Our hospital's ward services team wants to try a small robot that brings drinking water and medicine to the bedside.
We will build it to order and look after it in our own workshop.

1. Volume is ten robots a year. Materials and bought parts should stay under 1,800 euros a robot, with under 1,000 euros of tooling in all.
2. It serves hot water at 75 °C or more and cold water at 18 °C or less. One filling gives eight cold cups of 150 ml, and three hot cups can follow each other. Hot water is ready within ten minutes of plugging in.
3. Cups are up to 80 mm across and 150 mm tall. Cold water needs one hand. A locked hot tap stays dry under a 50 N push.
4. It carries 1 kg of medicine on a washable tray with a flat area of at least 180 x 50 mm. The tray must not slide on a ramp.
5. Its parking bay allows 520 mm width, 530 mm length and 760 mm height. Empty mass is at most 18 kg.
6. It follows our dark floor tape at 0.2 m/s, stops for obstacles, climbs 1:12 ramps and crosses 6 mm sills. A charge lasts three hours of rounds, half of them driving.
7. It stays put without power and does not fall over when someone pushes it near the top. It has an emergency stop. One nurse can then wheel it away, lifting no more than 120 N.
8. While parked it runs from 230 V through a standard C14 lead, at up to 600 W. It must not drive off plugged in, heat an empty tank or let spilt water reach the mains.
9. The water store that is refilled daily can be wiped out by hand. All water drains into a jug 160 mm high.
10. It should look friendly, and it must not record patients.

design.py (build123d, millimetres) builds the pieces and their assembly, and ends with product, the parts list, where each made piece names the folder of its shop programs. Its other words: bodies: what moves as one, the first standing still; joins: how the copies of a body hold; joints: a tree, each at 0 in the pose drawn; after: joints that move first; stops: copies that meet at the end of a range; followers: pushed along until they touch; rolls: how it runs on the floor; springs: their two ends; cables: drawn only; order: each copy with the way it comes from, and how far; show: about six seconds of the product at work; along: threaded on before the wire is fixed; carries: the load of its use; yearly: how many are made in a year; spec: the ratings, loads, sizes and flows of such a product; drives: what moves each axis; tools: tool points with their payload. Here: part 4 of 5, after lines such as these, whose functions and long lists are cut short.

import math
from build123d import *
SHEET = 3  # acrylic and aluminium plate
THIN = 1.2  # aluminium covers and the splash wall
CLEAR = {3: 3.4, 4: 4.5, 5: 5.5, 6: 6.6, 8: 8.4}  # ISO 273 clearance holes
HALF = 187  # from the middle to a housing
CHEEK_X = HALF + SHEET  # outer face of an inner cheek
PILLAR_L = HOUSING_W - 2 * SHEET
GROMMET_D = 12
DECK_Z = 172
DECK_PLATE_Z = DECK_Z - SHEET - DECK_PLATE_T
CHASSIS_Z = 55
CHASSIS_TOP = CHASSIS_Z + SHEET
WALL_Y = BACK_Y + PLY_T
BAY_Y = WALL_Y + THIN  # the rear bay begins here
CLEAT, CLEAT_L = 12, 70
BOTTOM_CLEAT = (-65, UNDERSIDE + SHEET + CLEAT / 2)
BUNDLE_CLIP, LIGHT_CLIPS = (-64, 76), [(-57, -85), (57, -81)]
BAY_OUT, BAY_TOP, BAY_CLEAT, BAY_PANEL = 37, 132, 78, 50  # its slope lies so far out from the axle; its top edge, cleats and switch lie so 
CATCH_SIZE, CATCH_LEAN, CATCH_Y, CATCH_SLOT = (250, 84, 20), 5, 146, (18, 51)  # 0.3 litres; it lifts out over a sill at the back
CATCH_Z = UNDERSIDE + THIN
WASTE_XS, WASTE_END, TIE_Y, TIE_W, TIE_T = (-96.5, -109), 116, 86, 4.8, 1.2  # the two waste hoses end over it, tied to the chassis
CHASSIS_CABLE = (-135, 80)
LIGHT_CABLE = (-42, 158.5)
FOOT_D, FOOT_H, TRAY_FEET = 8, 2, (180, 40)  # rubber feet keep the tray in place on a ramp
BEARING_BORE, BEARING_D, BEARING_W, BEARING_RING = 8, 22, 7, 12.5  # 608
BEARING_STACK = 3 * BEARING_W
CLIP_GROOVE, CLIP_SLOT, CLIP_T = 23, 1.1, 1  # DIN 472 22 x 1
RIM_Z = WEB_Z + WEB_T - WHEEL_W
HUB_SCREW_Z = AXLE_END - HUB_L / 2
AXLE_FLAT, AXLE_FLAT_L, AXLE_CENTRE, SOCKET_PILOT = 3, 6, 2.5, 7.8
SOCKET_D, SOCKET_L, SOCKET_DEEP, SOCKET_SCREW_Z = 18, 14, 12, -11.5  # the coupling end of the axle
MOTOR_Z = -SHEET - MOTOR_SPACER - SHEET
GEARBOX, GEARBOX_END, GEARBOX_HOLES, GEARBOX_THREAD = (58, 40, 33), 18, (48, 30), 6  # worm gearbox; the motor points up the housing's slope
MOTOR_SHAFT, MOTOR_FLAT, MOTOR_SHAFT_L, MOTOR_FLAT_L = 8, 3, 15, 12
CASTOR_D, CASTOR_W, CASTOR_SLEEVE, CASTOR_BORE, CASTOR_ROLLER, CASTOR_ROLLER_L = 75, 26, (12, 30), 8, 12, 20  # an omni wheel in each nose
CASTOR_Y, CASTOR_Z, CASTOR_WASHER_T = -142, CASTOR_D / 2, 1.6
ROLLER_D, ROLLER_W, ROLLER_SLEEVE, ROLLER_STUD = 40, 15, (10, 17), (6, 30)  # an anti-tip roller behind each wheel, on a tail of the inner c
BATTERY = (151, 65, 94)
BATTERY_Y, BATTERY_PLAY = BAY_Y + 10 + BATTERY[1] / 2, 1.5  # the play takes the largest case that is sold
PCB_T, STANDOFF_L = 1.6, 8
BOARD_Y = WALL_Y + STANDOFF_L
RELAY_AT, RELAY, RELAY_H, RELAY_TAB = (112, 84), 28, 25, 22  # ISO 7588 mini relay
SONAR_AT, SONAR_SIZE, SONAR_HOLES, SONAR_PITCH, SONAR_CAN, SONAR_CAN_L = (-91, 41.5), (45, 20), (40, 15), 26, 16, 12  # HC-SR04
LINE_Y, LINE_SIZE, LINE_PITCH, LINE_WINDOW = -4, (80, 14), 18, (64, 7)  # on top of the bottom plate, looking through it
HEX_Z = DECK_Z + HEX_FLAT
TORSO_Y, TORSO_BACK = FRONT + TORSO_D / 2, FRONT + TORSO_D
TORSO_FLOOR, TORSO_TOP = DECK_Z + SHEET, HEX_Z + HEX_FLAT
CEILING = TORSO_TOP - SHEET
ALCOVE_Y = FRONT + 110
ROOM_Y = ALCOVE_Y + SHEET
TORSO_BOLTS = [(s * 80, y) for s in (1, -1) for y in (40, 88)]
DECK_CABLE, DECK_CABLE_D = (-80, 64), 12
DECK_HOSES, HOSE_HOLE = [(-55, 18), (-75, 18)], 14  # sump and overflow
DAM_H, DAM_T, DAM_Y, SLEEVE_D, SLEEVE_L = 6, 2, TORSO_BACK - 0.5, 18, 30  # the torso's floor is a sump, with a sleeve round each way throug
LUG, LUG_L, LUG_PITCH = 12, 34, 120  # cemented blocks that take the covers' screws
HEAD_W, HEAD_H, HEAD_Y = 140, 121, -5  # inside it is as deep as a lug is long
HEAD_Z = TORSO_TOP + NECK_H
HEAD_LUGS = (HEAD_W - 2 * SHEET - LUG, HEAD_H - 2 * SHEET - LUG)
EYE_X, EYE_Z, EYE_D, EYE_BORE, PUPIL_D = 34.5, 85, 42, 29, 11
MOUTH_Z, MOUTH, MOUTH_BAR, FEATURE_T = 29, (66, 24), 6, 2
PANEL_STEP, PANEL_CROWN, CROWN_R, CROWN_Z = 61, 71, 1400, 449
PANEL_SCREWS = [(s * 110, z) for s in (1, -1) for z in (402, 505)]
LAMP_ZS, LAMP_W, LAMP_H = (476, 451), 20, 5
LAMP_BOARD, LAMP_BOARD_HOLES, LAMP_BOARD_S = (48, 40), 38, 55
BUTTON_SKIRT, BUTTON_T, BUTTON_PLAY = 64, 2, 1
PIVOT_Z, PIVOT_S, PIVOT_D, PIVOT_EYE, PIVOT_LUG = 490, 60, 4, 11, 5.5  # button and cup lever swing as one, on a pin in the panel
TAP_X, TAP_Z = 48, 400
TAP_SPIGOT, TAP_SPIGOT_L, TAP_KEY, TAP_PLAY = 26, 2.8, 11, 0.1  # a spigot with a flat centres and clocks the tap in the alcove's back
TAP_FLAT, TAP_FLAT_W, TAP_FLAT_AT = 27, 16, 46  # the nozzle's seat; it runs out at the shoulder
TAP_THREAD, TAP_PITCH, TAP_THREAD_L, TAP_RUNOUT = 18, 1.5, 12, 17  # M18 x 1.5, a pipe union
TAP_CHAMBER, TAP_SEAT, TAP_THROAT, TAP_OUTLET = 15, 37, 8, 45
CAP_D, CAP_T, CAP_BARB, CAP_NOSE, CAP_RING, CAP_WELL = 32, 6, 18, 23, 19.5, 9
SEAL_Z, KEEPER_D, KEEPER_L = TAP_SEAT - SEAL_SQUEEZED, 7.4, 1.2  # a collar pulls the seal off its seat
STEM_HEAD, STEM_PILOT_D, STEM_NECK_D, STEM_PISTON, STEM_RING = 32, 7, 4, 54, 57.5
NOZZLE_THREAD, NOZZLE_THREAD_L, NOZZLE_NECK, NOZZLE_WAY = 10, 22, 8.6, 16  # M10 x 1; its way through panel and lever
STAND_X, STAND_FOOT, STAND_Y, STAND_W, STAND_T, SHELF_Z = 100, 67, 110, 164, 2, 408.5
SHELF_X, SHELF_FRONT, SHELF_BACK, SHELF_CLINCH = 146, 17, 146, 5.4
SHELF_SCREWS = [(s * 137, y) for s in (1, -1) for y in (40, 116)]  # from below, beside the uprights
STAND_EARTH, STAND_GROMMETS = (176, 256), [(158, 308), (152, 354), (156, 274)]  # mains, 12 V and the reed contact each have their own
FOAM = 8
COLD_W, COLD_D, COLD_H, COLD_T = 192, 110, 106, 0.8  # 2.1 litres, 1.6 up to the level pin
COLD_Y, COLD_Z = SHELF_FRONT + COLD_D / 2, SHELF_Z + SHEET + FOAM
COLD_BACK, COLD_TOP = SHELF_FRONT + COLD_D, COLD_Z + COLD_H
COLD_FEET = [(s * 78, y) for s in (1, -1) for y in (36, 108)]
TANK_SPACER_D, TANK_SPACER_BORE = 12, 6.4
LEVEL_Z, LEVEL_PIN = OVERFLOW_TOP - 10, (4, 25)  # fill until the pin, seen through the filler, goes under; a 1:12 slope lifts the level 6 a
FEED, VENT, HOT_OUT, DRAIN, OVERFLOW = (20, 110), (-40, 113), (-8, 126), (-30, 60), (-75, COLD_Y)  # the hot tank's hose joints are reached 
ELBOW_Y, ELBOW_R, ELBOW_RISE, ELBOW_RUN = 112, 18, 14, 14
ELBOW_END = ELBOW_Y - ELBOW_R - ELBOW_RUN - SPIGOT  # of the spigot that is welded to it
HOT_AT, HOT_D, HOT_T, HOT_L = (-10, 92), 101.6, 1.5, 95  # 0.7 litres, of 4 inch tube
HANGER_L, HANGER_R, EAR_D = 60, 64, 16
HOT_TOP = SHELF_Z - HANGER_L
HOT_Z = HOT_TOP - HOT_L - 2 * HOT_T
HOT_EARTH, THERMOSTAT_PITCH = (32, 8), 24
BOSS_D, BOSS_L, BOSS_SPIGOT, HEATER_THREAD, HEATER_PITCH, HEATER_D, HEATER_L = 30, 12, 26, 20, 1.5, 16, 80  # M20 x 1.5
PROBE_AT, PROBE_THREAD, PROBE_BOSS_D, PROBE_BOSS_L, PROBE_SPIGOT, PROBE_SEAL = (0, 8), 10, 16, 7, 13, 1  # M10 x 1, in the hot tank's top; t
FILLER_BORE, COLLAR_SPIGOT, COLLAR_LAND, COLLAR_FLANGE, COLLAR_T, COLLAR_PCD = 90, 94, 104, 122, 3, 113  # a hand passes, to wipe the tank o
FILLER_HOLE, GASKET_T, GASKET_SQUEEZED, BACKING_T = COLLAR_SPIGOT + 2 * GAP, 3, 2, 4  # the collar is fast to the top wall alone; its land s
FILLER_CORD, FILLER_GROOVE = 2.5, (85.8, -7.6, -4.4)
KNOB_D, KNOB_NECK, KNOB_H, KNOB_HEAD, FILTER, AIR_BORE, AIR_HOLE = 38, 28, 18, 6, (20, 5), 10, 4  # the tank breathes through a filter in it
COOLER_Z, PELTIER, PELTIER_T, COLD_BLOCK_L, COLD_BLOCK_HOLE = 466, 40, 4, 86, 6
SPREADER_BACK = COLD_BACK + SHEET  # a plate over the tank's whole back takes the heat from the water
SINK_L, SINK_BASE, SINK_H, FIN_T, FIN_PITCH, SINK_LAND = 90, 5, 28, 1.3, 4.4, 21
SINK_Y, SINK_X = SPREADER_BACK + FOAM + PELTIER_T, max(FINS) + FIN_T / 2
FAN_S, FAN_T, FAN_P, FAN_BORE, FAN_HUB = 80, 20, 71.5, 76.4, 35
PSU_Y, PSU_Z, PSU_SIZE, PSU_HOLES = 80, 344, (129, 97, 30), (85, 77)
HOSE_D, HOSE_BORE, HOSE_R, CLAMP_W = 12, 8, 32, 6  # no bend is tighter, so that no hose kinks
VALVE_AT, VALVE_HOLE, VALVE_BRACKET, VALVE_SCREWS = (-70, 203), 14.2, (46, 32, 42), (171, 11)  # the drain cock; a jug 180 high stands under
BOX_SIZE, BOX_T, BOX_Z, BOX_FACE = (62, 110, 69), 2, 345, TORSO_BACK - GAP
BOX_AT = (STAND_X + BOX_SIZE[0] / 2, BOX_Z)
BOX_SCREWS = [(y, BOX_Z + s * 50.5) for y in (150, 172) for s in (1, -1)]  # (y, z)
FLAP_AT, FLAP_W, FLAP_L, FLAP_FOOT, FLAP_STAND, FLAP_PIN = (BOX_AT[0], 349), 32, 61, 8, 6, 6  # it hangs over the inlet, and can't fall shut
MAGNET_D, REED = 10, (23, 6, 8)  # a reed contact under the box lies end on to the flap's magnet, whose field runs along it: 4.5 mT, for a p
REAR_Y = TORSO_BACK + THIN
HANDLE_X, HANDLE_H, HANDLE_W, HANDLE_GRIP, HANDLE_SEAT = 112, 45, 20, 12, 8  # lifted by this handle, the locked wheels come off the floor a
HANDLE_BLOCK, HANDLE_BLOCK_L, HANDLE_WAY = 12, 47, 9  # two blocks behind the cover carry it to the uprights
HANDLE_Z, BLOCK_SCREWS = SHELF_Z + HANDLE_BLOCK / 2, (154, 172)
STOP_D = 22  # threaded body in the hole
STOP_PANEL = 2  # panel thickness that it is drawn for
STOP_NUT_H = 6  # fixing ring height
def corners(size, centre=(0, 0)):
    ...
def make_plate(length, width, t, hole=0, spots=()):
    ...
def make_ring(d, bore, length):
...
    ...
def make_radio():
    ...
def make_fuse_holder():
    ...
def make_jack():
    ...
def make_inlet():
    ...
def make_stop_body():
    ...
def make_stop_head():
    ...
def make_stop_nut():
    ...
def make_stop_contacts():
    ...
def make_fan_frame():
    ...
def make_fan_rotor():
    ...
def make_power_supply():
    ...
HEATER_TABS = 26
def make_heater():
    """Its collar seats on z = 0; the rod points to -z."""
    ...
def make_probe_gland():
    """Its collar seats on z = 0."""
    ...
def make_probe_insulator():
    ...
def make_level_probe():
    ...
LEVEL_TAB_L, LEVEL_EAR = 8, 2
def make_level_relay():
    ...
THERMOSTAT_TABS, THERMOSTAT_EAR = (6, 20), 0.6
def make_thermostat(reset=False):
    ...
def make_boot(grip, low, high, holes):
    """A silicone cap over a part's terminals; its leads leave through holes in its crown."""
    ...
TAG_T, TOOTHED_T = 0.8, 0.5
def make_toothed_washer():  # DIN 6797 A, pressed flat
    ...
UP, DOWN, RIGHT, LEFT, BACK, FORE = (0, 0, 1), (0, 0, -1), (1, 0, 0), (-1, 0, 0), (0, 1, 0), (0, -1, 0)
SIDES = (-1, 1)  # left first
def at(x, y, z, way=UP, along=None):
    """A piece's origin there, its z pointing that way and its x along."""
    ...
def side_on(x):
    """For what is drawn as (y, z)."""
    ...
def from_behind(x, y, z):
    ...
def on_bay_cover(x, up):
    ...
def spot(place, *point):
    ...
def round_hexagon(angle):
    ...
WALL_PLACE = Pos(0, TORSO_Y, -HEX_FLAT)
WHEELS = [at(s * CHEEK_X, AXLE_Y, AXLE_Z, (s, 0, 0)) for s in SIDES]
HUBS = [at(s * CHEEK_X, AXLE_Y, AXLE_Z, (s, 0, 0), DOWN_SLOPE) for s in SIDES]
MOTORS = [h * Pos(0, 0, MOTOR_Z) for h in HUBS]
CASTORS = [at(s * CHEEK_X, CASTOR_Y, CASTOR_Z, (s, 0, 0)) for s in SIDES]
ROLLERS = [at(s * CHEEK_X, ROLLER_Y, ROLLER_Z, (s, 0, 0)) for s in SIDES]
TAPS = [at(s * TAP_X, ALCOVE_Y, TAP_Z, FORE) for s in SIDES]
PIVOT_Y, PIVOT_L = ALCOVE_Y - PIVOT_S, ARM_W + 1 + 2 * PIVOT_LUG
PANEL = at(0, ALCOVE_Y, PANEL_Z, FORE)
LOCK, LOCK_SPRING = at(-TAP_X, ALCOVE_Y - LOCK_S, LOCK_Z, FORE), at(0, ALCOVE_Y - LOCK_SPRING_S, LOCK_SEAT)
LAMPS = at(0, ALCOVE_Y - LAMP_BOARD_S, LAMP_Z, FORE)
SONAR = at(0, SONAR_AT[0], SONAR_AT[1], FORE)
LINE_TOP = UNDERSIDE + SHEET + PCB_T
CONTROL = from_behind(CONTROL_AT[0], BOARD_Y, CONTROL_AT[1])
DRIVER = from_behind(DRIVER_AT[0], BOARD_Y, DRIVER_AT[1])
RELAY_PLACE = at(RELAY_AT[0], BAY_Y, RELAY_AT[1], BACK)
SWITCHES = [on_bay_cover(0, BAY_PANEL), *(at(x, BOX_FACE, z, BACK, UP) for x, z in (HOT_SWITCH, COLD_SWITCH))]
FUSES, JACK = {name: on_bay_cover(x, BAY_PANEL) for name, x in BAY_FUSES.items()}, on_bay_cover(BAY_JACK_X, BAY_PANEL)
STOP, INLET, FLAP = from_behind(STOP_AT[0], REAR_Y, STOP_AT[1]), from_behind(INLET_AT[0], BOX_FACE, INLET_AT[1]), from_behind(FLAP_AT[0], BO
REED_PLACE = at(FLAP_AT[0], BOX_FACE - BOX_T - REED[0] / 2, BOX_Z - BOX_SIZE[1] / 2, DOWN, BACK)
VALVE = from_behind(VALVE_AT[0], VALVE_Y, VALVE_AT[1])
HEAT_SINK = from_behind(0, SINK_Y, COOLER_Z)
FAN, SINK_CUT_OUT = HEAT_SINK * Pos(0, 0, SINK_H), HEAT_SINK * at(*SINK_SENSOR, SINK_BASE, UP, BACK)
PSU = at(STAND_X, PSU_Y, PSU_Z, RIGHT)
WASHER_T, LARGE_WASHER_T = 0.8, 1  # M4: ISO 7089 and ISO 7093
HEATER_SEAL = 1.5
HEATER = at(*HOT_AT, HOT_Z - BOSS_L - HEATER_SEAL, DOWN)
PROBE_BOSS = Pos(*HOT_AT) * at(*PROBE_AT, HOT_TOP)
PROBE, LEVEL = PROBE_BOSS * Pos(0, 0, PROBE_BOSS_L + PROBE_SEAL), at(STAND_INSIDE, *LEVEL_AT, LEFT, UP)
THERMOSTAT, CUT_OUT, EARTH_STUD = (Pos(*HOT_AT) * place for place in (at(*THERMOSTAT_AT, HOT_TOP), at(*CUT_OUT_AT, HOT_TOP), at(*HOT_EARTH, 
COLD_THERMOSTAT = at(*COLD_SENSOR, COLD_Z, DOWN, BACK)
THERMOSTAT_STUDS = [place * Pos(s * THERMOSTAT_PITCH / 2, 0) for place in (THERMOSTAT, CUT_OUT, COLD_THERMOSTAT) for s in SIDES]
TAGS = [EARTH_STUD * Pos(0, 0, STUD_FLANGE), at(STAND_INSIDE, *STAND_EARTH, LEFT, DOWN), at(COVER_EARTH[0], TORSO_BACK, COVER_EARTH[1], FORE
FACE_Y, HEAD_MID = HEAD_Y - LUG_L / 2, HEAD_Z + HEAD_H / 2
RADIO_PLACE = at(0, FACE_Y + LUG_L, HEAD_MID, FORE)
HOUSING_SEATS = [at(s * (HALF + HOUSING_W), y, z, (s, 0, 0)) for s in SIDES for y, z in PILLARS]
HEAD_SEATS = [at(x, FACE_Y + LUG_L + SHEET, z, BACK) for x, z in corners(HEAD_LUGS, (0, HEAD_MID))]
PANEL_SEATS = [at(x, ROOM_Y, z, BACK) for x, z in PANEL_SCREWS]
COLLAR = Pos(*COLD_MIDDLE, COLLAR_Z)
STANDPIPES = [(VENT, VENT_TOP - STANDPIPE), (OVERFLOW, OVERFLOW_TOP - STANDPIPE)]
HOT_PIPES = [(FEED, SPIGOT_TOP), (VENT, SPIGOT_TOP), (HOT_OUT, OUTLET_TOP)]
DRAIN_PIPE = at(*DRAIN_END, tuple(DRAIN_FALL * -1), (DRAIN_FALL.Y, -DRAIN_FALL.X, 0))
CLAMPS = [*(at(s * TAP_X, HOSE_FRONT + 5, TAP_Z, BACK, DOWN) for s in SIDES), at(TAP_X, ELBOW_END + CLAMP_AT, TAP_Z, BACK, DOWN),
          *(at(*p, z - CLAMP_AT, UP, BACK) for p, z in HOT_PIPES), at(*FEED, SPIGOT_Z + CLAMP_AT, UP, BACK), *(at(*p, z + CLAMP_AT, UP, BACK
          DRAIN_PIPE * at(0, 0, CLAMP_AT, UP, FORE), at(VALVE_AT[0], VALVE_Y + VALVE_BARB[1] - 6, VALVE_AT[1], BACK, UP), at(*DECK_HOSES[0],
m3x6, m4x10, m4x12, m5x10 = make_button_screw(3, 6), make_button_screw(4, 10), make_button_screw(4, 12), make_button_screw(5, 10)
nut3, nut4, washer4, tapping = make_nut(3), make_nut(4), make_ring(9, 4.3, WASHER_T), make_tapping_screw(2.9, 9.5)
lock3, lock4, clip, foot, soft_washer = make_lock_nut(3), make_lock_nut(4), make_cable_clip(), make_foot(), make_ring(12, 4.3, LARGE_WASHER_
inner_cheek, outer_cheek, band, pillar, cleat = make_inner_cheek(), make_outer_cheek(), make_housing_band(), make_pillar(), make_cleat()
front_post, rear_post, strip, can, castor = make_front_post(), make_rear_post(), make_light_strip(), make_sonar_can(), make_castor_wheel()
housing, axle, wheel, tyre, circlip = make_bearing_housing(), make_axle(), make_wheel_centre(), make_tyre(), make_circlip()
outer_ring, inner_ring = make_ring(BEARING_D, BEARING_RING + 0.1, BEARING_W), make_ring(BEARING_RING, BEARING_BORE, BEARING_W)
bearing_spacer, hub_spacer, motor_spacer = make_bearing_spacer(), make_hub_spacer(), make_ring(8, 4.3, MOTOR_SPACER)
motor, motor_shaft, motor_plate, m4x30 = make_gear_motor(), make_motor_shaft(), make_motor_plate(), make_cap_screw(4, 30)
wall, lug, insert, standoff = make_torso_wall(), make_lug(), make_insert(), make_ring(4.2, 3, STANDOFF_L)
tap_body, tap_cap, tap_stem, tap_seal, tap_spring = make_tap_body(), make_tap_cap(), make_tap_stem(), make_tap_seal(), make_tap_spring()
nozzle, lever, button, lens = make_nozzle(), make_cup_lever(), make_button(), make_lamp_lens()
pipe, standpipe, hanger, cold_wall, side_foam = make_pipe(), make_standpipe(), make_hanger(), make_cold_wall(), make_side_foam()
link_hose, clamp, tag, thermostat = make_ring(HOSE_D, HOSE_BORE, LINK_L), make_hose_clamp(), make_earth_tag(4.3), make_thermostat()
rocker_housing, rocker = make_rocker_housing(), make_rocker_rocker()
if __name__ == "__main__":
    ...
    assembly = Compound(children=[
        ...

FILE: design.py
        *[seat * soft_washer for seat in HOUSING_SEATS],  # Nylon washer
        *[seat * Pos(0, 0, LARGE_WASHER_T) * m4x12 for seat in HOUSING_SEATS],  # Housing screw
        *[at(s * CHEEK_X, y, z, (s, 0, 0)) * m5x10 for s in SIDES for y, z in CHEEK_POST_SCREWS],  # Cheek screw
        *[at(s * (CHEEK_X + CLEAT / 2), *BOTTOM_CLEAT, BACK) * cleat for s in SIDES],  # Cleat
        *[at(s * (HALF - CLEAT / 2), *on_slope(BAY_CLEAT, CLEAT_OUT), UP_SLOPE) * cleat for s in SIDES],  # Cleat
        *[at(s * HALF, y, z, (-s, 0, 0)) * m4x12 for s in SIDES for y, z in CHEEK_CLEAT_SCREWS],  # Cleat screw
        *[at(s * CHEEK_X, y, z, (s, 0, 0)) * m4x12 for s in SIDES for y, z in CHEEK_COVER_SCREWS],  # Cleat screw
        *[c * Pos(0, 0, CASTOR_SLEEVE[1] / 2) * castor for c in CASTORS],  # Castor wheel
        *[c * make_ring(CASTOR_SLEEVE[0], CASTOR_BORE + 0.1, CASTOR_SLEEVE[1]) for c in CASTORS],  # Castor sleeve
        *[c * at(0, 0, -SHEET, DOWN) * make_button_screw(CASTOR_BORE, 40) for c in CASTORS],  # Castor screw
        *[c * Pos(0, 0, CASTOR_SLEEVE[1]) * make_ring(16, CLEAR[CASTOR_BORE], CASTOR_WASHER_T) for c in CASTORS],  # Castor washer
        *[c * Pos(0, 0, CASTOR_SLEEVE[1] + CASTOR_WASHER_T) * make_nut(CASTOR_BORE, 13, 4) for c in CASTORS],  # Castor nut
        *[r * Pos(0, 0, -SHEET) * make_ring(ROLLER_STUD[0], 0, ROLLER_STUD[1]) for r in ROLLERS],  # Roller stud
        *[r * Pos(0, 0, ROLLER_SLEEVE[1] / 2) * make_roller() for r in ROLLERS],  # Anti-tip roller
        *[r * make_ring(ROLLER_SLEEVE[0], ROLLER_STUD[0] + 0.1, ROLLER_SLEEVE[1]) for r in ROLLERS],  # Roller spacer
        *[r * Pos(0, 0, ROLLER_SLEEVE[1]) * make_ring(12, 6.4, CASTOR_WASHER_T) for r in ROLLERS],  # Roller washer
        *[r * Pos(0, 0, ROLLER_SLEEVE[1] + CASTOR_WASHER_T) * make_lock_nut(ROLLER_STUD[0]) for r in ROLLERS],  # Roller nut
        at(*CHASSIS_CABLE, CHASSIS_TOP) * make_grommet(GROMMET_D, 8, SHEET),  # Grommet-1
        # wheel units
        *[h * housing for h in HUBS],  # Bearing housing
        *[w * Pos(0, 0, z) * outer_ring for w in WHEELS for z in (0, 2 * BEARING_W)],  # Bearing outer ring
        *[w * Pos(0, 0, z) * inner_ring for w in WHEELS for z in (0, 2 * BEARING_W)],  # Bearing inner ring
        *[w * Pos(0, 0, BEARING_W) * bearing_spacer for w in WHEELS],  # Bearing spacer
        *[w * Pos(0, 0, BEARING_W) * make_inner_spacer() for w in WHEELS],  # Inner spacer
        *[w * Pos(0, 0, -CLIP_T) * circlip for w in WHEELS],  # Circlip
        *[w * axle for w in WHEELS],  # Axle
        *[w * Pos(0, 0, BEARING_STACK) * hub_spacer for w in WHEELS],  # Hub spacer
        *[w * wheel for w in WHEELS],  # Wheel centre
        *[w * Pos(0, 0, RIM_Z) * tyre for w in WHEELS],  # Tyre
        *[w * at(AXLE_FLAT + 8, 0, HUB_SCREW_Z, RIGHT) * make_set_screw(4, 8) for w in WHEELS],  # Hub screw
        *[w * at(MOTOR_FLAT + 6, 0, SOCKET_SCREW_Z, RIGHT) * make_set_screw(4, 6) for w in WHEELS],  # Coupling screw
        *[m * motor for m in MOTORS],  # Gear motor
        *[w * Pos(0, 0, MOTOR_Z) * motor_shaft for w in WHEELS],  # Motor shaft
        *[m * motor_plate for m in MOTORS],  # Motor plate
        *[m * Pos(u, v, SHEET) * make_button_screw(4, 8) for m in MOTORS for u, v in MOTOR_SCREWS],  # Motor screw
        *[m * Pos(u, v, SHEET) * motor_spacer for m in MOTORS for u, v in FLANGE_SCREWS],  # Motor spacer
        *[m * at(u, v, 0, DOWN) * m4x30 for m in MOTORS for u, v in FLANGE_SCREWS],  # Flange screw
        # electrics in the base
        Pos(0, 0, CHASSIS_TOP) * make_battery_seat(),  # Battery seat-1
        Pos(0, BATTERY_Y, CHASSIS_TOP) * make_battery(),  # Battery-1
        at(0, BATTERY_Y, CHASSIS_Z + (BATTERY[2] + SHEET) / 2, RIGHT) * make_battery_strap(),  # Battery strap-1
        *[at(x, WALL_Y, z, BACK) * standoff for x, z in BOARD_POSTS],  # Standoff
        CONTROL * make_control_board(),  # Control board-1
        DRIVER * make_motor_driver(),  # Motor driver-1
        *[at(x, BOARD_Y + PCB_T, z, BACK) * m3x6 for x, z in BOARD_POSTS],  # Board screw
        at(RELAY_STUD[0], WALL_Y, RELAY_STUD[1], BACK) * make_ring(4, 0, 10),  # Relay stud-1
        RELAY_PLACE * make_relay(),  # Motor relay-1
        RELAY_PLACE * Pos(RELAY_TAB, 0, 2) * lock4,  # Relay nut-1
        at(LIGHT_CABLE[0], BAY_Y, LIGHT_CABLE[1], BACK) * make_grommet(6, 4, THIN),  # Small grommet-1

        SONAR * make_sonar_bracket(),  # Sonar bracket-1
        SONAR * make_sonar_board(),  # Sonar board-1
        *[SONAR * Pos(s * SONAR_PITCH / 2, 0, PCB_T) * can for s in SIDES],  # Sonar can
        SONAR * Pos(0, -7, PCB_T) * make_sonar_crystal(),  # Sonar crystal-1
        *[SONAR * Pos(u, v, PCB_T) * make_tapping_screw(2.2, 6.5) for u, v in corners(SONAR_HOLES)[1:3]],  # Sonar screw
        *[at(x, y, CHASSIS_TOP) * make_sunk_screw(3, 12) for x, y in SONAR_FIXINGS],  # Bracket screw
        *[at(x, y, CHASSIS_Z - SHEET, DOWN) * lock3 for x, y in SONAR_FIXINGS],  # Bracket nut
        at(0, LINE_Y, LINE_TOP, DOWN) * make_line_sensor(),  # Line sensor-1
        *[at(x, y, DECK_PLATE_Z, DOWN, BACK) * clip for x, y in (BUNDLE_CLIP, *LIGHT_CLIPS)],  # Cable clip
        side_on(0) * make_bay_cover(),  # Bay cover-1
        *[on_bay_cover(x, up) * m4x10 for x, up in BAY_SCREWS],  # Bay screw
        Pos(0, CATCH_Y, CATCH_Z + FOOT_H) * make_catch_tray(),  # Catch tray-1
        *[Pos(x, y, CATCH_Z + FOOT_H) * foot for x, y in corners(TRAY_FEET, (0, CATCH_Y))],  # Tray foot
        *[s * rocker_housing for s in SWITCHES],  # Switch housing
        *[s * rocker for s in SWITCHES],  # Rocker
        FUSES["main"] * make_fuse_holder(),  # Fuse holder-1
        FUSES["board"] * make_fuse_holder(),  # Board fuse holder-1
        FUSES["main"] * Pos(0, 0, -THIN - 3) * make_nut(12, 15, 3),  # Fuse nut-1
        FUSES["board"] * Pos(0, 0, -THIN - 3) * make_nut(12, 15, 3),  # Board fuse nut-1
        JACK * make_jack(),  # Charging socket-1
        JACK * Pos(0, 0, -THIN - 4) * make_nut(8, 13, 4),  # Socket nut-1
        # torso
        round_hexagon(0) * WALL_PLACE * make_bottom_wall(),  # Bottom wall-1
        *[round_hexagon(a) * WALL_PLACE * wall for a in SLANTED],  # Torso wall
        round_hexagon(180) * WALL_PLACE * make_top_wall(),  # Top wall-1
        at(0, ROOM_Y, HEX_Z, FORE) * make_alcove_back(),  # Alcove back-1
        *[round_hexagon(a) * at(u, TORSO_BACK - LUG_L, -LUG_R, BACK) * lug for a, u in LUG_SPOTS],  # Lug
        at(0, DAM_Y, TORSO_FLOOR, FORE) * make_sump_dam(),  # Sump dam-1
        *[Pos(x, y, TORSO_FLOOR) * make_sump_sleeve() for x, y in (DECK_CABLE, DECK_HOSES[1])],  # Sump sleeve
        Pos(*DECK_HOSES[0], DECK_Z) * make_sump_spigot(),  # Sump spigot-1
        *[at(x, y, TORSO_FLOOR + STAND_T) * make_button_screw(5, 16) for x, y in TORSO_BOLTS],  # Torso bolt
        at(0, REAR_Y, HEX_Z, FORE) * make_rear_cover(),  # Rear cover-1
        *[at(x, REAR_Y, z, BACK) * m4x10 for x, z in REAR_SCREWS],  # Cover screw
        *[from_behind(s * HANDLE_X, TORSO_BACK, HANDLE_Z) * make_handle_block() for s in SIDES],  # Handle block
        *[at(s * HANDLE_X, y, SHELF_Z + HANDLE_BLOCK) * make_button_screw(4, 16) for s in SIDES for y in BLOCK_SCREWS],  # Block screw
        *[at(s * HANDLE_X, y, SHELF_Z - STAND_T, DOWN) * make_clinch_nut(4, SHELF_CLINCH, 7.9) for s in SIDES for y in BLOCK_SCREWS],  # Block nut
        from_behind(0, REAR_Y, HANDLE_Z) * make_handle(),  # Handle-1
        *[at(s * HANDLE_X, REAR_Y + HANDLE_SEAT, HANDLE_Z, BACK) * make_cap_screw(6, 20) for s in SIDES],  # Handle screw
        FAN * make_fan_frame(),  # Fan frame-1
        FAN * make_fan_rotor(),  # Fan rotor-1
        *[FAN * Pos(u, v, FAN_T) * make_cap_screw(4, 50) for u, v in FAN_SCREWS],  # Fan screw
        STOP * make_stop_body(),  # Stop body-1
        STOP * make_stop_head(),  # Stop head-1
        STOP * Pos(0, 0, STOP_PANEL - THIN) * make_stop_nut(),  # Stop nut-1
        STOP * make_stop_contacts(),  # Stop contacts-1
        from_behind(BOX_AT[0], BOX_FACE, BOX_Z) * make_mains_box(),  # Mains box-1
        *[at(STAND_INSIDE, y, z, LEFT) * tapping for y, z in BOX_SCREWS],  # Box screw
        *[at(STAND_INSIDE, y, z, LEFT) * make_grommet(GROMMET_D, 8, STAND_T) for y, z in STAND_GROMMETS],  # Stand grommet
        FLAP * make_inlet_flap(),  # Inlet flap-1
        FLAP * Pos(0, -FLAP_L) * make_ring(MAGNET_D, 0, SHEET),  # Flap magnet-1
        FLAP * Pos(0, 0, SHEET + 0.4) * make_ring(9, 3.2, WASHER_T),  # Flap washer-1
        FLAP * Pos(0, 0, SHEET + 0.4 + WASHER_T) * tapping,  # Flap screw-1
        REED_PLACE * make_plate(REED[0], REED[2], REED[1]),  # Reed contact-1
        INLET * make_inlet(),  # Mains inlet-1
        *[at(x, BOX_FACE + 3, z, BACK) * make_button_screw(3, 10) for x, z in INLET_FIXINGS],  # Inlet screw
        *[at(x, BOX_FACE - BOX_T, z, FORE) * lock3 for x, z in INLET_FIXINGS],  # Inlet nut
        *[t * tag for t in TAGS],  # Earth tag
        *[t * Pos(0, 0, TAG_T) * make_toothed_washer() for t in TAGS],  # Toothed washer
        *[t * Pos(0, 0, TAG_T + TOOTHED_T) * nut4 for t in TAGS],  # Earth nut
        *[t * at(0, 0, -plate, DOWN) * m4x10 for t, plate in zip(TAGS[1:], (STAND_T, THIN))],  # Earth screw
        # neck and head
        Pos(0, HEAD_Y, TORSO_TOP) * make_neck(),  # Neck-1
        at(0, FACE_Y, HEAD_MID, FORE) * make_head_face(),  # Face-1
        Pos(0, HEAD_Y, HEAD_Z) * make_chin(),  # Chin-1
        Pos(0, HEAD_Y, HEAD_Z + HEAD_H - SHEET) * make_head_top(),  # Head top-1
        *[at(x, HEAD_Y, HEAD_MID, RIGHT) * make_head_side() for x in (-HEAD_W / 2, HEAD_W / 2 - SHEET)],  # Head side
        *[at(x, FACE_Y, z, BACK) * lug for x, z in corners(HEAD_LUGS, (0, HEAD_MID))],  # Lug
        at(0, FACE_Y + LUG_L + SHEET, HEAD_MID, FORE) * make_head_back(),  # Head back-1
        *[seat * soft_washer for seat in HEAD_SEATS],  # Nylon washer
        *[seat * Pos(0, 0, LARGE_WASHER_T) * m4x12 for seat in HEAD_SEATS],  # Head screw
        *[at(s * EYE_X, FACE_Y - SHEET, HEAD_Z + EYE_Z, FORE) * make_eye_ring() for s in SIDES],  # Eye ring
        *[at(s * EYE_X, FACE_Y - SHEET, HEAD_Z + EYE_Z, FORE) * make_pupil() for s in SIDES],  # Pupil
        at(0, FACE_Y - SHEET, HEAD_Z + MOUTH_Z, FORE) * make_mouth(),  # Mouth-1
        RADIO_PLACE * make_radio(),  # Radio-1
        *[at(x, y, z, way) * make_ring(12, 4.3, LARGE_WASHER_T) for z, way in ((CEILING, DOWN), (HEAD_Z + SHEET, UP)) for x, y in NECK_FIXINGS],  # Neck washer
        *[at(x, y, CEILING - LARGE_WASHER_T, DOWN) * make_button_screw(4, 40) for x, y in NECK_FIXINGS],  # Neck bolt
        *[at(x, y, HEAD_Z + SHEET + LARGE_WASHER_T) * lock4 for x, y in NECK_FIXINGS],  # Neck nut
        # panel and taps, hot first
        PANEL * make_panel(),  # Panel-1
        PANEL * Pos(0, 0, PANEL_STEP) * make_bezel(),  # Bezel-1
        *[at(0, ALCOVE_Y - PANEL_CROWN + SHEET, z, FORE) * lens for z in LAMP_ZS],  # Lamp lens
        LAMPS * make_lamp_board(),  # Lamp board-1
        *[at(x, ALCOVE_Y - LAMP_BOARD_S, z, BACK) * tapping for x, z in LAMP_SCREWS],  # Lamp screw
        *[t * at(x, y, BUTTON_SKIRT, DOWN) * insert for t in TAPS for x, y in LEVER_FIXINGS],  # Insert
        *[at(x, ALCOVE_Y, z, BACK) * insert for x, z in PANEL_SCREWS],  # Insert
        *[seat * soft_washer for seat in PANEL_SEATS],  # Nylon washer
        *[seat * Pos(0, 0, LARGE_WASHER_T) * m4x12 for seat in PANEL_SEATS],  # Panel screw
        *[t * button for t in TAPS],  # Button
        *[at(s * TAP_X, ALCOVE_Y, TAP_Z, LEFT, FORE) * lever for s in SIDES],  # Cup lever
        *[t * at(x, y, LEVER_S, DOWN) * m4x10 for t in TAPS for x, y in LEVER_FIXINGS],  # Lever screw
        *[at(s * TAP_X - PIVOT_L / 2, PIVOT_Y, PIVOT_Z, RIGHT) * make_dowel(PIVOT_D, PIVOT_L) for s in SIDES],  # Pivot pin
        LOCK * make_lock_catch(),  # Lock catch-1
        LOCK * at(-LOCK_PIN_L / 2, 0, 0, RIGHT) * make_dowel(PIVOT_D, LOCK_PIN_L),  # Lock pin-1
        LOCK_SPRING * make_lock_spring(),  # Lock spring-1
        *[t * Rot(0, 0, -90) * tap_body for t in TAPS],  # Tap body
        *[t * tap_cap for t in TAPS],  # Tap cap
        *[t * tap_stem for t in TAPS],  # Tap stem
        *[t * Pos(0, 0, SEAL_Z) * tap_seal for t in TAPS],  # Tap seal
        *[t * Pos(0, 0, CAP_WELL) * tap_spring for t in TAPS],  # Tap spring
        *[t * Pos(0, 0, STEM_RING) * make_o_ring(STEM_GROOVES[0][0]) for t in TAPS],  # Stem ring
        *[t * Pos(0, 0, CAP_RING) * make_o_ring(12.5) for t in TAPS],  # Cap ring
        *[Pos(s * TAP_X, ALCOVE_Y - TAP_OUTLET, TAP_Z - TAP_FLAT) * nozzle for s in SIDES],  # Nozzle
        # tanks
        from_behind(0, STAND_Y, 0) * make_left_upright(),  # Left upright-1
        at(0, STAND_Y, 0, FORE) * make_upright(),  # Right upright-1
        Pos(0, 0, SHELF_Z) * make_shelf(),  # Shelf-1
        *[at(x, y, SHELF_Z - STAND_T, DOWN) * m4x10 for x, y in SHELF_SCREWS],  # Shelf screw
        *[at(x, y, SHELF_Z + SHEET) * make_clinch_nut(4, SHELF_CLINCH, 7.9) for x, y in SHELF_SCREWS],  # Shelf nut
        PSU * make_power_supply(),  # Power supply-1
        *[at(STAND_INSIDE, y, z, LEFT) * make_button_screw(3, 5) for y, z in PSU_SCREWS],  # Supply screw
        at(*COLD_MIDDLE, COLD_Z, FORE) * make_cold_trough(),  # Cold trough-1
        *[at(0, y, COLD_Z, FORE) * cold_wall for y in (SHELF_FRONT + COLD_T, COLD_BACK)],  # Cold wall
        Pos(*COLD_MIDDLE, COLD_TOP - COLD_T) * make_cold_lid(),  # Cold lid-1
        at(0, SHELF_FRONT + COLD_T, LEVEL_Z, BACK) * make_level_pin(),  # Level pin-1
        Pos(*COLD_MIDDLE, COLD_TOP) * make_lip_seal(),  # Lip seal-1
        Pos(*COLD_MIDDLE, CEILING - BACKING_T) * make_backing_ring(),  # Backing ring-1
        COLLAR * make_filler_collar(),  # Filler collar-1
        COLLAR * Pos(0, 0, -GASKET_T) * make_collar_gasket(),  # Collar gasket-1
        *[COLLAR * Pos(u, v, COLLAR_T) * make_sunk_screw(3, 12) for u, v in COLLAR_SCREWS],  # Collar screw
        COLLAR * make_filler_cap(),  # Filler cap-1
        COLLAR * Pos(0, 0, sum(FILLER_GROOVE[1:]) / 2) * make_o_ring(FILLER_GROOVE[0], FILLER_CORD),  # Filler ring-1
        COLLAR * make_ring(FILTER[0] + 0.6, 0, FILTER[1]),  # Air filter-1
        Pos(*FEED, SPIGOT_Z) * pipe,  # Spigot-1
        *[at(*p, z, DOWN) * pipe for p, z in HOT_PIPES[1:]],  # Spigot
        DRAIN_PIPE * make_drain_pipe(),  # Drain pipe-1
        at(TAP_X, ELBOW_END, TAP_Z, BACK) * pipe,  # Spigot-4
        *[Pos(*p, z) * standpipe for p, z in STANDPIPES],  # Standpipe
        at(*FEED, SPIGOT_TOP, DOWN) * make_dip_tube(),  # Dip tube-1
        Pos(TAP_X, ELBOW_Y, TAP_Z) * make_elbow(),  # Elbow-1
        *[at(x, y, COLD_Z, DOWN) * make_weld_stud(4, 20) for x, y in COLD_FEET],  # Tank stud
        *[at(x, y, COLD_Z, DOWN) * make_ring(TANK_SPACER_D, TANK_SPACER_BORE, FOAM) for x, y in COLD_FEET],  # Tank spacer
        *[at(x, y, SHELF_Z, DOWN) * lock4 for x, y in COLD_FEET],  # Tank nut
        Pos(0, 0, COLD_Z - FOAM) * make_floor_foam(),  # Floor foam-1
        Pos(*COLD_MIDDLE, COLD_TOP) * make_lid_foam(),  # Lid foam-1
        *[at(s * COLD_W / 2, JACKET_Y, COLD_Z + COLD_H / 2, (s, 0, 0)) * side_foam for s in SIDES],  # Side foam
        at(0, SHELF_FRONT, COLD_Z + COLD_H / 2, FORE) * make_front_foam(),  # Front foam-1
        from_behind(0, COLD_BACK, COLD_Z + COLD_H / 2) * make_cold_spreader(),  # Cold spreader-1
        from_behind(0, SPREADER_BACK, COLD_Z + COLD_H / 2) * make_back_foam(),  # Back foam-1
        *[at(x, COLD_BACK, COOLER_Z, BACK) * make_weld_stud(4, 30) for x, _ in COOLER_BOLTS],  # Cooler stud
        from_behind(0, SPREADER_BACK, COOLER_Z) * make_cold_block(),  # Cold block-1
        from_behind(0, SPREADER_BACK + FOAM, COOLER_Z) * make_plate(PELTIER, PELTIER, PELTIER_T),  # Peltier module-1
        HEAT_SINK * make_heat_sink(),  # Heat sink-1
        SINK_CUT_OUT * thermostat,  # Sink cut-out-1
        *[SINK_CUT_OUT * Pos(s * THERMOSTAT_PITCH / 2, 0, STUD_FLANGE + THERMOSTAT_EAR) * m3x6 for s in SIDES],  # Cut-out screw
        COLD_THERMOSTAT * thermostat,  # Cold thermostat-1
        *[at(x, SINK_Y + SINK_BASE, COOLER_Z, BACK) * washer4 for x, _ in COOLER_BOLTS],  # Cooler washer
        *[at(x, SINK_Y + SINK_BASE + WASHER_T, COOLER_Z, BACK) * lock4 for x, _ in COOLER_BOLTS],  # Cooler nut
        Pos(*HOT_AT, HOT_Z + HOT_T) * make_hot_shell(),  # Hot shell-1
        Pos(*HOT_AT, HOT_TOP - HOT_T) * make_hot_top(),  # Hot top-1
        Pos(*HOT_AT, HOT_Z) * make_hot_bottom(),  # Hot bottom-1
        Pos(*HOT_AT, HOT_Z) * make_heater_boss(),  # Heater boss-1
        HEATER * Pos(0, 0, -HEATER_SEAL) * make_ring(26, HEATER_THREAD + 0.3, HEATER_SEAL),  # Heater seal-1
        HEATER * make_heater(),  # Heater-1
        HEATER * make_boot(17.6, 11, HEATER_TABS + 4, [(s * 5, 0) for s in SIDES]),  # Heater boot-1
        PROBE_BOSS * make_probe_boss(),  # Probe boss-1
        PROBE * Pos(0, 0, -PROBE_SEAL) * make_ring(14, PROBE_THREAD + 0.2, PROBE_SEAL),  # Probe seal-1
        PROBE * make_probe_gland(),  # Probe gland-1
        PROBE * make_probe_insulator(),  # Probe insulator-1
        PROBE * make_level_probe(),  # Level probe-1
        LEVEL * make_level_relay(),  # Level relay-1
        LEVEL * make_relay_cover(),  # Relay cover-1
        *[at(STAND_INSIDE - LEVEL_EAR, y, z, LEFT) * make_button_screw(3, 10) for y, z in LEVEL_SCREWS],  # Level screw
        *[at(STAND_X, y, z, RIGHT) * lock3 for y, z in LEVEL_SCREWS],  # Level nut
        *[t * make_weld_stud(3, 6) for t in THERMOSTAT_STUDS],  # Thermostat stud
        EARTH_STUD * make_weld_stud(4, 8),  # Earth stud-1
        THERMOSTAT * thermostat,  # Thermostat-1
        CUT_OUT * make_thermostat(reset=True),  # Cut-out-1
        *[t * make_boot(14.6, 5, THERMOSTAT_TABS[1] + 5, [(0, s * 5) for s in SIDES]) for t in (THERMOSTAT, CUT_OUT)],  # Thermostat boot
        *[t * Pos(0, 0, STUD_FLANGE + THERMOSTAT_EAR) * nut3 for t in THERMOSTAT_STUDS],  # Thermostat nut
        Pos(*HOT_AT, HOT_Z + HOT_T) * make_hot_jacket(),  # Hot jacket-1
        Pos(*HOT_AT, HOT_TOP) * make_hot_foam(),  # Hot foam-1
        *[Pos(x, y, HOT_TOP) * hanger for x, y in HANGERS],  # Hanger
        *[at(x, y, z, way) * m4x10 for z, way in ((HOT_TOP - HOT_T, DOWN), (SHELF_Z + SHEET, UP)) for x, y in HANGERS],  # Hanger screw
        *[Pos(*p, LINK_Z) * link_hose for p in (FEED, VENT)],  # Link hose
        at(TAP_X, HOSE_FRONT, TAP_Z, BACK) * link_hose,  # Link hose-3
        Pos(HOT_HOSE[0][0]) * make_hose(*HOT_HOSE),  # Hot hose-1
        Pos(DRAIN_HOSE[0][0]) * make_hose(*DRAIN_HOSE),  # Drain hose-1
        Pos(OVERFLOW_HOSE[0][0]) * make_hose(*OVERFLOW_HOSE),  # Overflow hose-1
        Pos(SUMP_HOSE[0][0]) * make_hose(*SUMP_HOSE),  # Sump hose-1
        at(WASTE_XS[1], WASTE_END, WASTE_Z, BACK) * make_duckbill(),  # Duckbill-1

        at(TIE_X, TIE_Y, WASTE_Z + SHEET / 2, FORE) * make_hose_tie(),  # Hose tie-1
        Pos(0, 0, VALVE_AT[1]) * make_valve_bracket(),  # Valve bracket-1
        *[at(-STAND_X, y, z, LEFT) * m4x12 for y, z in VALVE_FIXINGS],  # Valve screw
        *[at(STAND_T - STAND_INSIDE, y, z, RIGHT) * lock4 for y, z in VALVE_FIXINGS],  # Valve nut
        VALVE * make_valve_body(),  # Cock body-1
        VALVE * make_valve_plug(),  # Cock plug-1
        VALVE * Pos(0, 0, -STAND_T - 4) * make_nut(VALVE_THREAD, 19, 4),  # Cock nut-1
        *[c * clamp for c in CLAMPS],  # Hose clamp
    ])


# ---------------------------------------------------------------- the product

def n(name, *numbers):
    return [f"{name}-{k}" for k in numbers]


def run(name, last, first=1):
    return n(name, *range(first, last + 1))


def put(copies, way=None, travel=0, **more):
    step = {"put": [copies] if isinstance(copies, str) else copies, **more}
    return {**step, "from": list(way), "travel": travel} if way else step


def group(name, steps, way, travel):
    return [{"group": name, "steps": steps}, put("@" + name, way, travel)]


def joined(how, base, *copies):
    return [[copy, base, how] for copy in copies]


def thread(male, d, pitch, start, end):
    return {"male": male, "d": d, "pitch": pitch, "from": list(start), "to": list(end)}


PITCH = {3: 0.5, 4: 0.7, 5: 0.8, 6: 1, 8: 1.25, 10: 1}


def threads_of(holes):
    return [thread(False, d, PITCH[d], mouth, Vector(mouth) + Vector(way) * depth) for mouth, way, d, depth in holes]


def on_z(male, d, pitch, z0, z1):
    return thread(male, d, pitch, (0, 0, z0), (0, 0, z1))


def made(material, finish, **more):
    return {"material": material, "finish": finish, **more}


def bought(what, material, finish, grams, **more):
    return {"bought": what, "material": material, "finish": finish, "grams": grams, **more}


def weld_stud(d, length):
    return bought(f"weld stud M{d} x {length}, ISO 13918 PT, stainless A2", "stainless steel 304", "stainless steel", round(d * d * length * 0.0065, 1),
                  threads=[on_z(True, d, PITCH[d], STUD_FLANGE, length)])


def hose(length):
    return bought(f"silicone hose 8 x 12, food grade, {length} long", "silicone", "#b9ad98 rubber", round(length * 0.073), tube=HOSE_D)


PLATE, BAR, INOX, BLACK, GLOSS_PAINT = "aluminium 5052-H32", "aluminium 6061-T6", "stainless steel 304", "#17181b plastic", "#1d1e21 paint"
HOUSING_FINISH, TORSO_FINISH, WHITE, NECK_FINISH = "#303236 plastic", "#5d6069 plastic", "#f2f2f2 plastic", "#c4c0c4 plastic"
MOTOR = "worm gear motor 58 x 40, self-locking, 12 V 1.5 A, 60 rpm, 1 N m, with Hall encoder"
CASTOR = "double-row omni wheel 75 x 26 with rubber rollers, on ball bearings and a sleeve for M8, 15 kg"
ROLLER = "anti-tip roller 40 x 15, rubber on nylon, with a spacer tube for M6, 25 kg"
SONAR_UNIT = "ultrasonic distance sensor module HC-SR04, 5 V 15 mA"
ROCKER_UNIT = "rectangular rocker switch 31 x 25, cut-out 28.5 x 22, 2-pole, 16 A"
STOP_UNIT = "emergency stop button 22 mm, 40 mm head, twist release, 1 NC"
FAN_UNIT = "axial fan 80 x 80 x 20, 12 V 2.4 W, 60 m3/h"
FUSE_UNIT, BOARD_FUSE_UNIT = "panel fuse holder 12 mm with fuse 15 A", "panel fuse holder 12 mm with fuse 3 A"
COCK = "drain cock for drinking water, chromed brass, slotted plug, M14 x 1 bulkhead, hose tail 8, 6 bar, 100 C"
PROBE_UNIT = "boiler level probe M10 x 1, stainless rod in PTFE, 18 long, 150 C"

MADE = {
    "Chassis": made(PLATE, "aluminium"), "Deck plate": made(PLATE, "aluminium"), "Splash wall": made(PLATE, "aluminium"),
    "Floor": made("acrylic", BLACK), "Battery seat": made("acrylic", BLACK), "Deck": made("acrylic", "#55575b plastic"), "Bottom plate": made("acrylic", HOUSING_FINISH),
    "Compartment back": made("plywood", "walnut"), "Tray": made("ABS", BLACK), "Catch tray": made("ABS", BLACK),
    "Front post": made(BAR, "aluminium", threads=threads_of(FRONT_POST_BLIND + FRONT_POST_THROUGH)),
    "Rear post": made(BAR, "aluminium", threads=threads_of(REAR_POST_BLIND + REAR_POST_THROUGH)),
    "Front rail": made(BAR, "aluminium", threads=threads_of(RAIL_HOLES)),
    "Cleat": made(BAR, "aluminium", threads=threads_of(CLEAT_HOLES)),
    "Pillar": made(BAR, "aluminium", threads=threads_of(pillar_holes(PILLAR_L))),
    "Hanger": made(BAR, "aluminium", threads=threads_of(pillar_holes(HANGER_L))),
    "Handle block": made(BAR, "aluminium", threads=threads_of(HANDLE_THREAD)),
    "Inner cheek": made(PLATE, GLOSS_PAINT), "Outer cheek": made("acrylic", HOUSING_FINISH), "Housing band": made("acrylic", HOUSING_FINISH),
    "Bay cover": made(PLATE, GLOSS_PAINT), "Sonar bracket": made("PETG", BLACK),
    "Bearing housing": made(BAR, "aluminium", threads=threads_of(HOUSING_HOLES)),
    "Bearing spacer": made(BAR, "aluminium"), "Inner spacer": made(BAR, "aluminium"), "Hub spacer": made(BAR, "aluminium"), "Motor plate": made(PLATE, "aluminium"),
    "Axle": made("stainless steel 303", "stainless steel", threads=threads_of(AXLE_HOLES)),
    "Wheel centre": made(BAR, "aluminium", threads=threads_of(WHEEL_HOLES)), "Tyre": made("rubber NR", "black rubber"),
    "Control board": made("FR4", "green"), "Lamp board": made("FR4", "green"),
    "Bottom wall": made("acrylic", TORSO_FINISH), "Torso wall": made("acrylic", TORSO_FINISH), "Top wall": made("acrylic", TORSO_FINISH),
    "Alcove back": made("acrylic", "#d3d7e6 plastic"), "Lug": made("acrylic", "clear", threads=threads_of(LUG_HOLES)), "Rear cover": made(PLATE, GLOSS_PAINT),
    **{name: made("acrylic", "clear") for name in ("Sump dam", "Sump sleeve", "Sump spigot")},
    "Mains box": made("ABS V0", BLACK), "Relay cover": made("ABS V0", BLACK), "Inlet flap": made("acrylic", BLACK), "Neck": made("acrylic", NECK_FINISH),
    **{name: made("acrylic", BLACK) for name in ("Face", "Chin", "Head top", "Head side", "Head back")},
    **{name: made("acrylic", WHITE) for name in ("Eye ring", "Pupil", "Mouth", "Lamp lens")},
    "Panel": made("PA12", "#0e0e10 paint"), "Bezel": made(PLATE, "#dcdde0 paint"), "Button": made("PA12", "#e4e4e4 paint"), "Cup lever": made(PLATE, GLOSS_PAINT),
    "Tap body": made("PP", WHITE, threads=[on_z(False, TAP_THREAD, TAP_PITCH, -TAP_SPIGOT_L, TAP_THREAD_L), *threads_of(TAP_HOLES)]),
    "Tap cap": made("PP", WHITE, threads=[on_z(True, TAP_THREAD, TAP_PITCH, 0, TAP_THREAD_L - 2)]),
    "Tap stem": made(INOX, "stainless steel"),
    "Tap seal": made("silicone", "white rubber"),  # food grade, 30 Shore A
    "Tap spring": made(INOX, "stainless steel"),
    "Nozzle": made(INOX, "stainless steel", threads=[on_z(True, NOZZLE_THREAD, PITCH[NOZZLE_THREAD], 0, NOZZLE_THREAD_L)]),
    **{name: made(PLATE, "aluminium") for name in ("Left upright", "Right upright", "Shelf", "Valve bracket")},
    **{name: made(INOX, "stainless steel") for name in ("Cold trough", "Cold wall", "Cold lid", "Level pin", "Spigot", "Standpipe", "Dip tube", "Drain pipe", "Elbow", "Hot shell", "Hot top", "Hot bottom")},
    "Heater boss": made(INOX, "stainless steel", threads=[on_z(False, HEATER_THREAD, HEATER_PITCH, -BOSS_L, HOT_T)]),
    "Probe boss": made(INOX, "stainless steel", threads=[on_z(False, PROBE_THREAD, PITCH[PROBE_THREAD], -HOT_T, PROBE_BOSS_L)]),
    "Filler collar": made("PP", BLACK), "Filler cap": made("PP", BLACK),
    "Backing ring": made(PLATE, "aluminium", threads=threads_of(BACKING_HOLES)), "Collar gasket": made("foam", "black foam"),  # closed-cell EPDM
    **{name: made("foam", "white foam") for name in ("Floor foam", "Lid foam", "Side foam", "Front foam", "Back foam")},  # closed-cell polyethylene
    **{name: made("foam", "dark grey foam") for name in ("Hot jacket", "Hot foam")},  # closed-cell EPDM, good for 150 C
    "Cold spreader": made("aluminium 1050-H14", "aluminium"), "Cold block": made(BAR, "aluminium"), "Heat sink": made("aluminium 6063-T6", "aluminium", threads=threads_of(SINK_THREADS)),
    "Lock catch": made("PA12", WHITE), "Lock spring": made(INOX, "stainless steel"),
}
PATCHED = {  # screws with a nylon patch on the thread
    "ISO7380 M4x10": ("Pillar screw", "Bay screw", "Hanger screw"),
    "ISO7380 M4x12": ("Post screw", "Rail screw", "Back screw", "Cleat screw", "Housing screw", "Bottom screw", "Panel screw"),
    "ISO7380 M5x10": ("Cheek screw",), "ISO10642 M4x12": ("Deck screw",), "ISO10642 M3x12 A2": ("Collar screw",), "ISO4762 M6x20": ("Handle screw",),
}
STANDARD = {
    **{f"{size} with nylon patch": names for size, names in PATCHED.items()},
    "ISO7380 M3x5": ("Supply screw",), "ISO7380 M3x6": ("Board screw", "Cut-out screw"), "ISO7380 M3x10": ("Inlet screw", "Level screw"), "ISO7380 M4x8": ("Motor screw",),
    "ISO7380 M4x10": ("Cover screw", "Earth screw", "Lever screw", "Shelf screw"), "ISO7380 M4x12": ("Head screw", "Valve screw"),
    "ISO7380 M4x16": ("Block screw",), "ISO7380 M4x40": ("Neck bolt",), "ISO4762 M4x50": ("Fan screw",),
    "ISO7380 M5x16": ("Torso bolt",), "ISO7380 M8x40": ("Castor screw",), "ISO4762 M4x30": ("Flange screw",),
    "ISO10642 M3x12": ("Bracket screw",), "ISO4026 M4x8": ("Hub screw",), "ISO4026 M4x6": ("Coupling screw",),
    "TAPPING 2.2x6.5": ("Sonar screw",), "TAPPING 2.9x9.5": ("Lamp screw", "Box screw", "Flap screw"),
    "ISO4032 M3": ("Thermostat nut",), "ISO4032 M4": ("Earth nut",), "ISO4035 M8": ("Castor nut",), "ISO7089 M6": ("Roller washer",), "ISO7089 M8": ("Castor washer",), "FOOT 8x2": ("Tray foot",),
    "ISO10511 M3": ("Bracket nut", "Inlet nut", "Level nut"), "ISO10511 M4": ("Relay nut", "Neck nut", "Tank nut", "Cooler nut", "Valve nut"), "ISO7040 M6": ("Roller nut",),
    "ISO4035 M8x1": ("Socket nut",), "NYLON M4": ("Cooler washer",), "CLINCH M4": ("Shelf nut", "Block nut"), "CLINCH M5": ("Clinch nut",), "STANDOFF M3x8": ("Standoff",),
    "STUD M4x10": ("Relay stud",), "STUD M6x30": ("Roller stud",), "INSERT M4x8": ("Insert",), "ISO2338 4x24": ("Pivot pin",), "ISO2338 4x50": ("Lock pin",), "MAGNET 10x3": ("Flap magnet",),
    "BEARING 608": ("Bearing outer ring", "Bearing inner ring"), "JACK 5.5x2.1": ("Charging socket",),  # the bearings are 2RS, with lip seals
}
UNITS = {
    "Gear motor": bought(MOTOR, "steel", "zinc steel", 390, threads=threads_of([((x, y, 0), DOWN, 4, GEARBOX_THREAD) for x, y in MOTOR_SCREWS])),
    "Motor shaft": bought(MOTOR, "steel", "steel", 12),
    "Castor wheel": bought(CASTOR, "PA6", "black plastic", 105), "Castor sleeve": bought(CASTOR, "steel", "zinc steel", 15),
    "Anti-tip roller": bought(ROLLER, "PA6", "black plastic", 19), "Roller spacer": bought(ROLLER, "steel", "zinc steel", 6.5),
    "Handle": bought("bridge handle, 224 between its M6 counterbores, 45 high, glass-filled nylon, 800 N", "PA6-GF30", "black plastic", 90),
    "Circlip": bought("bore circlip DIN 472 22 x 1, groove 23 x 1.1", "spring steel", "blackened spring steel", 1),
    "Stem ring": bought("O-ring 5.5 x 1.5, food-grade silicone, 50 Shore A, fitted with tap grease", "silicone", "#b5442e rubber", 0.05),
    "Cap ring": bought("O-ring 12.5 x 1.5, food-grade silicone, 50 Shore A", "silicone", "#b5442e rubber", 0.1),
    "Filler ring": bought("O-ring 85 x 2.5, food-grade silicone, 50 Shore A", "silicone", "#b5442e rubber", 1.6),
    "Air filter": bought("tank breather filter pad 20 x 5, polypropylene felt, 1 micron", "felt", "white felt", 0.3),
    "Neck washer": bought("large washer ISO7093 M4, 12 x 1, zinc steel", "zinc steel", "zinc steel", 0.8),
    "Nylon washer": bought("plastic washer M4, 4.3 x 12 x 1, wide, nylon", "PA66", "black plastic", 0.11),
    "Flap washer": bought("large washer ISO7093 M3, 9 x 0.8, stainless A2", INOX, "stainless steel", 0.3),
    "Tank spacer": bought("round spacer M6 x 8, bore 6.4, outside 12, nylon", "PA6", "white nylon", 0.7),
    "Cable clip": bought("self-adhesive flat cable clip 20 x 10, nylon", "PA6", "black plastic", 0.5),
    "Motor spacer": bought("aluminium round spacer M4 x 15, plain, outside 8", "aluminium", "aluminium", 1.4),
    "Grommet": bought("quick-fit rubber grommet, hole 12, bore 8, groove 3", "rubber", "black rubber", 1, flexible=True),
    "Stand grommet": bought("quick-fit rubber grommet, hole 12, bore 8, groove 2", "rubber", "black rubber", 1, flexible=True),
    "Small grommet": bought("quick-fit rubber grommet, hole 6, bore 4, groove 1.2", "rubber", "black rubber", 0.2, flexible=True),
    "Battery": bought("sealed lead-acid battery 12 V 9 Ah, 151 x 65 x 94, F2 tabs", "ABS", "dark grey plastic", 2600),
    "Battery strap": bought("hook-and-loop cinch strap 20 x 450", "fabric", "black fabric", 7),
    "Motor driver": bought("dual H-bridge motor driver module 6 to 24 V, 7 A a channel", "FR4", "#b3261e plastic", 45),
    "Motor relay": bought("automotive relay 12 V, 30 A, normally open, with fixing tab", "PA6", "black plastic", 32),
    "Sonar board": bought(SONAR_UNIT, "FR4", "#24508c plastic", 4), "Sonar can": bought(SONAR_UNIT, "aluminium", "aluminium", 2),
    "Sonar crystal": bought(SONAR_UNIT, "steel", "tin", 0.5),
    "Line sensor": bought("infrared line sensor bar, four channels, 5 V 80 mA", "FR4", "black plastic", 5),
    "Light strip": bought("LED strip 12 V 1.4 W, 8 mm, self-adhesive", "polyimide", "white plastic", 3),
    "Radio": bought("Wi-Fi serial module ESP8266 on a 5 V adapter, 170 mA", "FR4", "#24508c plastic", 6),
    "Switch housing": bought(ROCKER_UNIT, "PA6", "black plastic", 10.9), "Rocker": bought(ROCKER_UNIT, "PA6", "red plastic", 3.6),
    "Fuse holder": bought(FUSE_UNIT, "bakelite", "black plastic", 8, threads=[on_z(True, 12, 1, 0, -10)]),
    "Fuse nut": bought(FUSE_UNIT, "PA6", "black plastic", 1, threads=[on_z(False, 12, 1, 0, 3)]),
    "Board fuse holder": bought(BOARD_FUSE_UNIT, "bakelite", "black plastic", 8, threads=[on_z(True, 12, 1, 0, -10)]),
    "Board fuse nut": bought(BOARD_FUSE_UNIT, "PA6", "black plastic", 1, threads=[on_z(False, 12, 1, 0, 3)]),
    "Fan frame": bought(FAN_UNIT, "PBT-GF30", "black plastic", 38), "Fan rotor": bought(FAN_UNIT, "PBT-GF30", "dark grey plastic", 26),
    "Stop body": bought(STOP_UNIT, "PA6", "yellow plastic", 14, threads=[on_z(True, 22, 1.5, -0.5, -13)]), "Stop head": bought(STOP_UNIT, "PA6", "red plastic", 14),
    "Stop nut": bought(STOP_UNIT, "PA6", "grey plastic", 4, threads=[on_z(False, STOP_D, 1.5, -STOP_PANEL - STOP_NUT_H, -STOP_PANEL)]), "Stop contacts": bought(STOP_UNIT, "PA6", "grey plastic", 17),
    "Mains inlet": bought("IEC appliance inlet with fuse drawer, C14, 10 A, screwed, with a T 4 A fuse", "PA6", "black plastic", 20),
    "Reed contact": bought("magnetic reed sensor, normally open, pull-in 10 to 15 AT, self-adhesive, 5 V", "ABS", "white plastic", 3),
    "Toothed washer": bought("toothed lock washer DIN 6797 A 4.3, stainless A2", INOX, "stainless steel", 0.1),
    "Earth tag": bought("ring terminal M4, bare", "copper", "tin", 1),
    "Power supply": bought("enclosed power supply 12 V 100 W, 8.5 A, 129 x 97 x 30", "aluminium", "aluminium", 340, threads=threads_of([((x, y, 0), UP, 3, 4) for x, y in corners(PSU_HOLES)])),
    "Peltier module": bought("Peltier module TEC1-12706, 40 x 40, 12 V 55 W", "ceramic", "white ceramic", 25),
    "Heater": bought("screw-in immersion heater 230 V 500 W with built-in thermal fuse, 16 x 80, M20 x 1.5", INOX, "stainless steel", 140, threads=[on_z(True, HEATER_THREAD, HEATER_PITCH, 0, -12)]),
    "Heater seal": bought("sealing ring DIN 7603 20 x 26 x 1.5, fibre", "fibre", "#a5432c plastic", 0.5),
    "Probe gland": bought(PROBE_UNIT, INOX, "stainless steel", 8, threads=[on_z(True, PROBE_THREAD, PITCH[PROBE_THREAD], 0, -8)]),
    "Probe insulator": bought(PROBE_UNIT, "PTFE", "white plastic", 1.2), "Level probe": bought(PROBE_UNIT, INOX, "stainless steel", 1.8),
    "Probe seal": bought("sealing ring DIN 7603 10 x 14 x 1, fibre", "fibre", "#a5432c plastic", 0.1),
    "Level relay": bought("potted boiler level relay 230 V 1 W, contact 10 A that is open when dry, with isolated probe input and 12 V lamp output", "PA6 V0", "grey plastic", 85),
    "Thermostat": bought("snap-disc thermostat KSD301 with fixed flange, opens at 85 C and closes at 78 C, 250 V 10 A", "phenolic", "black plastic", 6),
    "Cut-out": bought("snap-disc thermal cut-out KSD301 with fixed flange, 95 C, hand reset, 250 V 10 A", "phenolic", "black plastic", 6),
    "Cold thermostat": bought("snap-disc thermostat KSD301 with fixed flange, closes at 15 C and opens at 8 C, 10 A", "phenolic", "black plastic", 6),
    "Sink cut-out": bought("snap-disc thermal cut-out KSD301 with fixed flange, 70 C, normally closed, 10 A", "phenolic", "black plastic", 6),
    "Thermostat boot": bought("silicone terminal boot 15 mm, V-0", "silicone", "#b5442e rubber", 2.5),
    "Heater boot": bought("silicone terminal boot 18 mm, V-0", "silicone", "#b5442e rubber", 3),
    "Tank stud": weld_stud(4, 20), "Cooler stud": weld_stud(4, 30), "Earth stud": weld_stud(4, 8), "Thermostat stud": weld_stud(3, 6),
    "Lip seal": bought("lip seal grommet for a pipe of 94, hole 102, groove 0.8, food-grade silicone, 40 Shore A", "silicone", "white rubber", 6, flexible=True),
    "Link hose": hose(LINK_L), "Hot hose": hose(hose_length(*HOT_HOSE)), "Drain hose": hose(hose_length(*DRAIN_HOSE)),
    "Overflow hose": hose(hose_length(*OVERFLOW_HOSE)), "Sump hose": hose(hose_length(*SUMP_HOSE)),
    "Duckbill": bought("duckbill check valve with hose stub 8, silicone lips", "PP", "white plastic", 1),
    "Hose tie": bought("cable tie 4.8 x 160, nylon", "PA6", "black plastic", 1, flexible=True),
    "Cock body": bought(COCK, "brass", "chrome", 62, threads=[on_z(True, VALVE_THREAD, 1, 0, VALVE_BARB[1])]), "Cock plug": bought(COCK, "brass", "chrome", 10),
    "Cock nut": bought(COCK, "brass", "chrome", 5, threads=[on_z(False, VALVE_THREAD, 1, 0, 4)]),
    "Hose clamp": bought("spring band hose clip 12 mm", "spring steel", "zinc steel", 1.6, flexible=True),
}


def cable(d, colour, *points):
    """From corner to corner, each rounded at three and a half diameters, or as near as its legs allow."""
    points = [Vector(p) for p in points]
    legs = [b - a for a, b in zip(points, points[1:])]
    reach = [0, *(3.5 * d * math.tan(math.radians(a.get_angle(b)) / 2) for a, b in zip(legs, legs[1:])), 0]
    through = []
    for k, leg in enumerate(legs):
        way, fit = leg.normalized(), min(1, leg.length / (reach[k] + reach[k + 1]))
        ends = [points[k] + way * reach[k] * fit, points[k + 1] - way * reach[k + 1] * fit]
        ends = ends if (ends[1] - ends[0]).length > 1 else [ends[k == len(legs) - 1]]
        through += [["frame", [round(v, 2) for v in p], [round(v, 3) for v in way]] for p in ends]
    return {"d": d, "finish": f"{colour} plastic", "through": through}


def out(place, u, v, w, lead):
    """A terminal, and the corner so far out from it along its piece's z."""
    return [spot(place, u, v, w), spot(place, u, v, w + lead)]
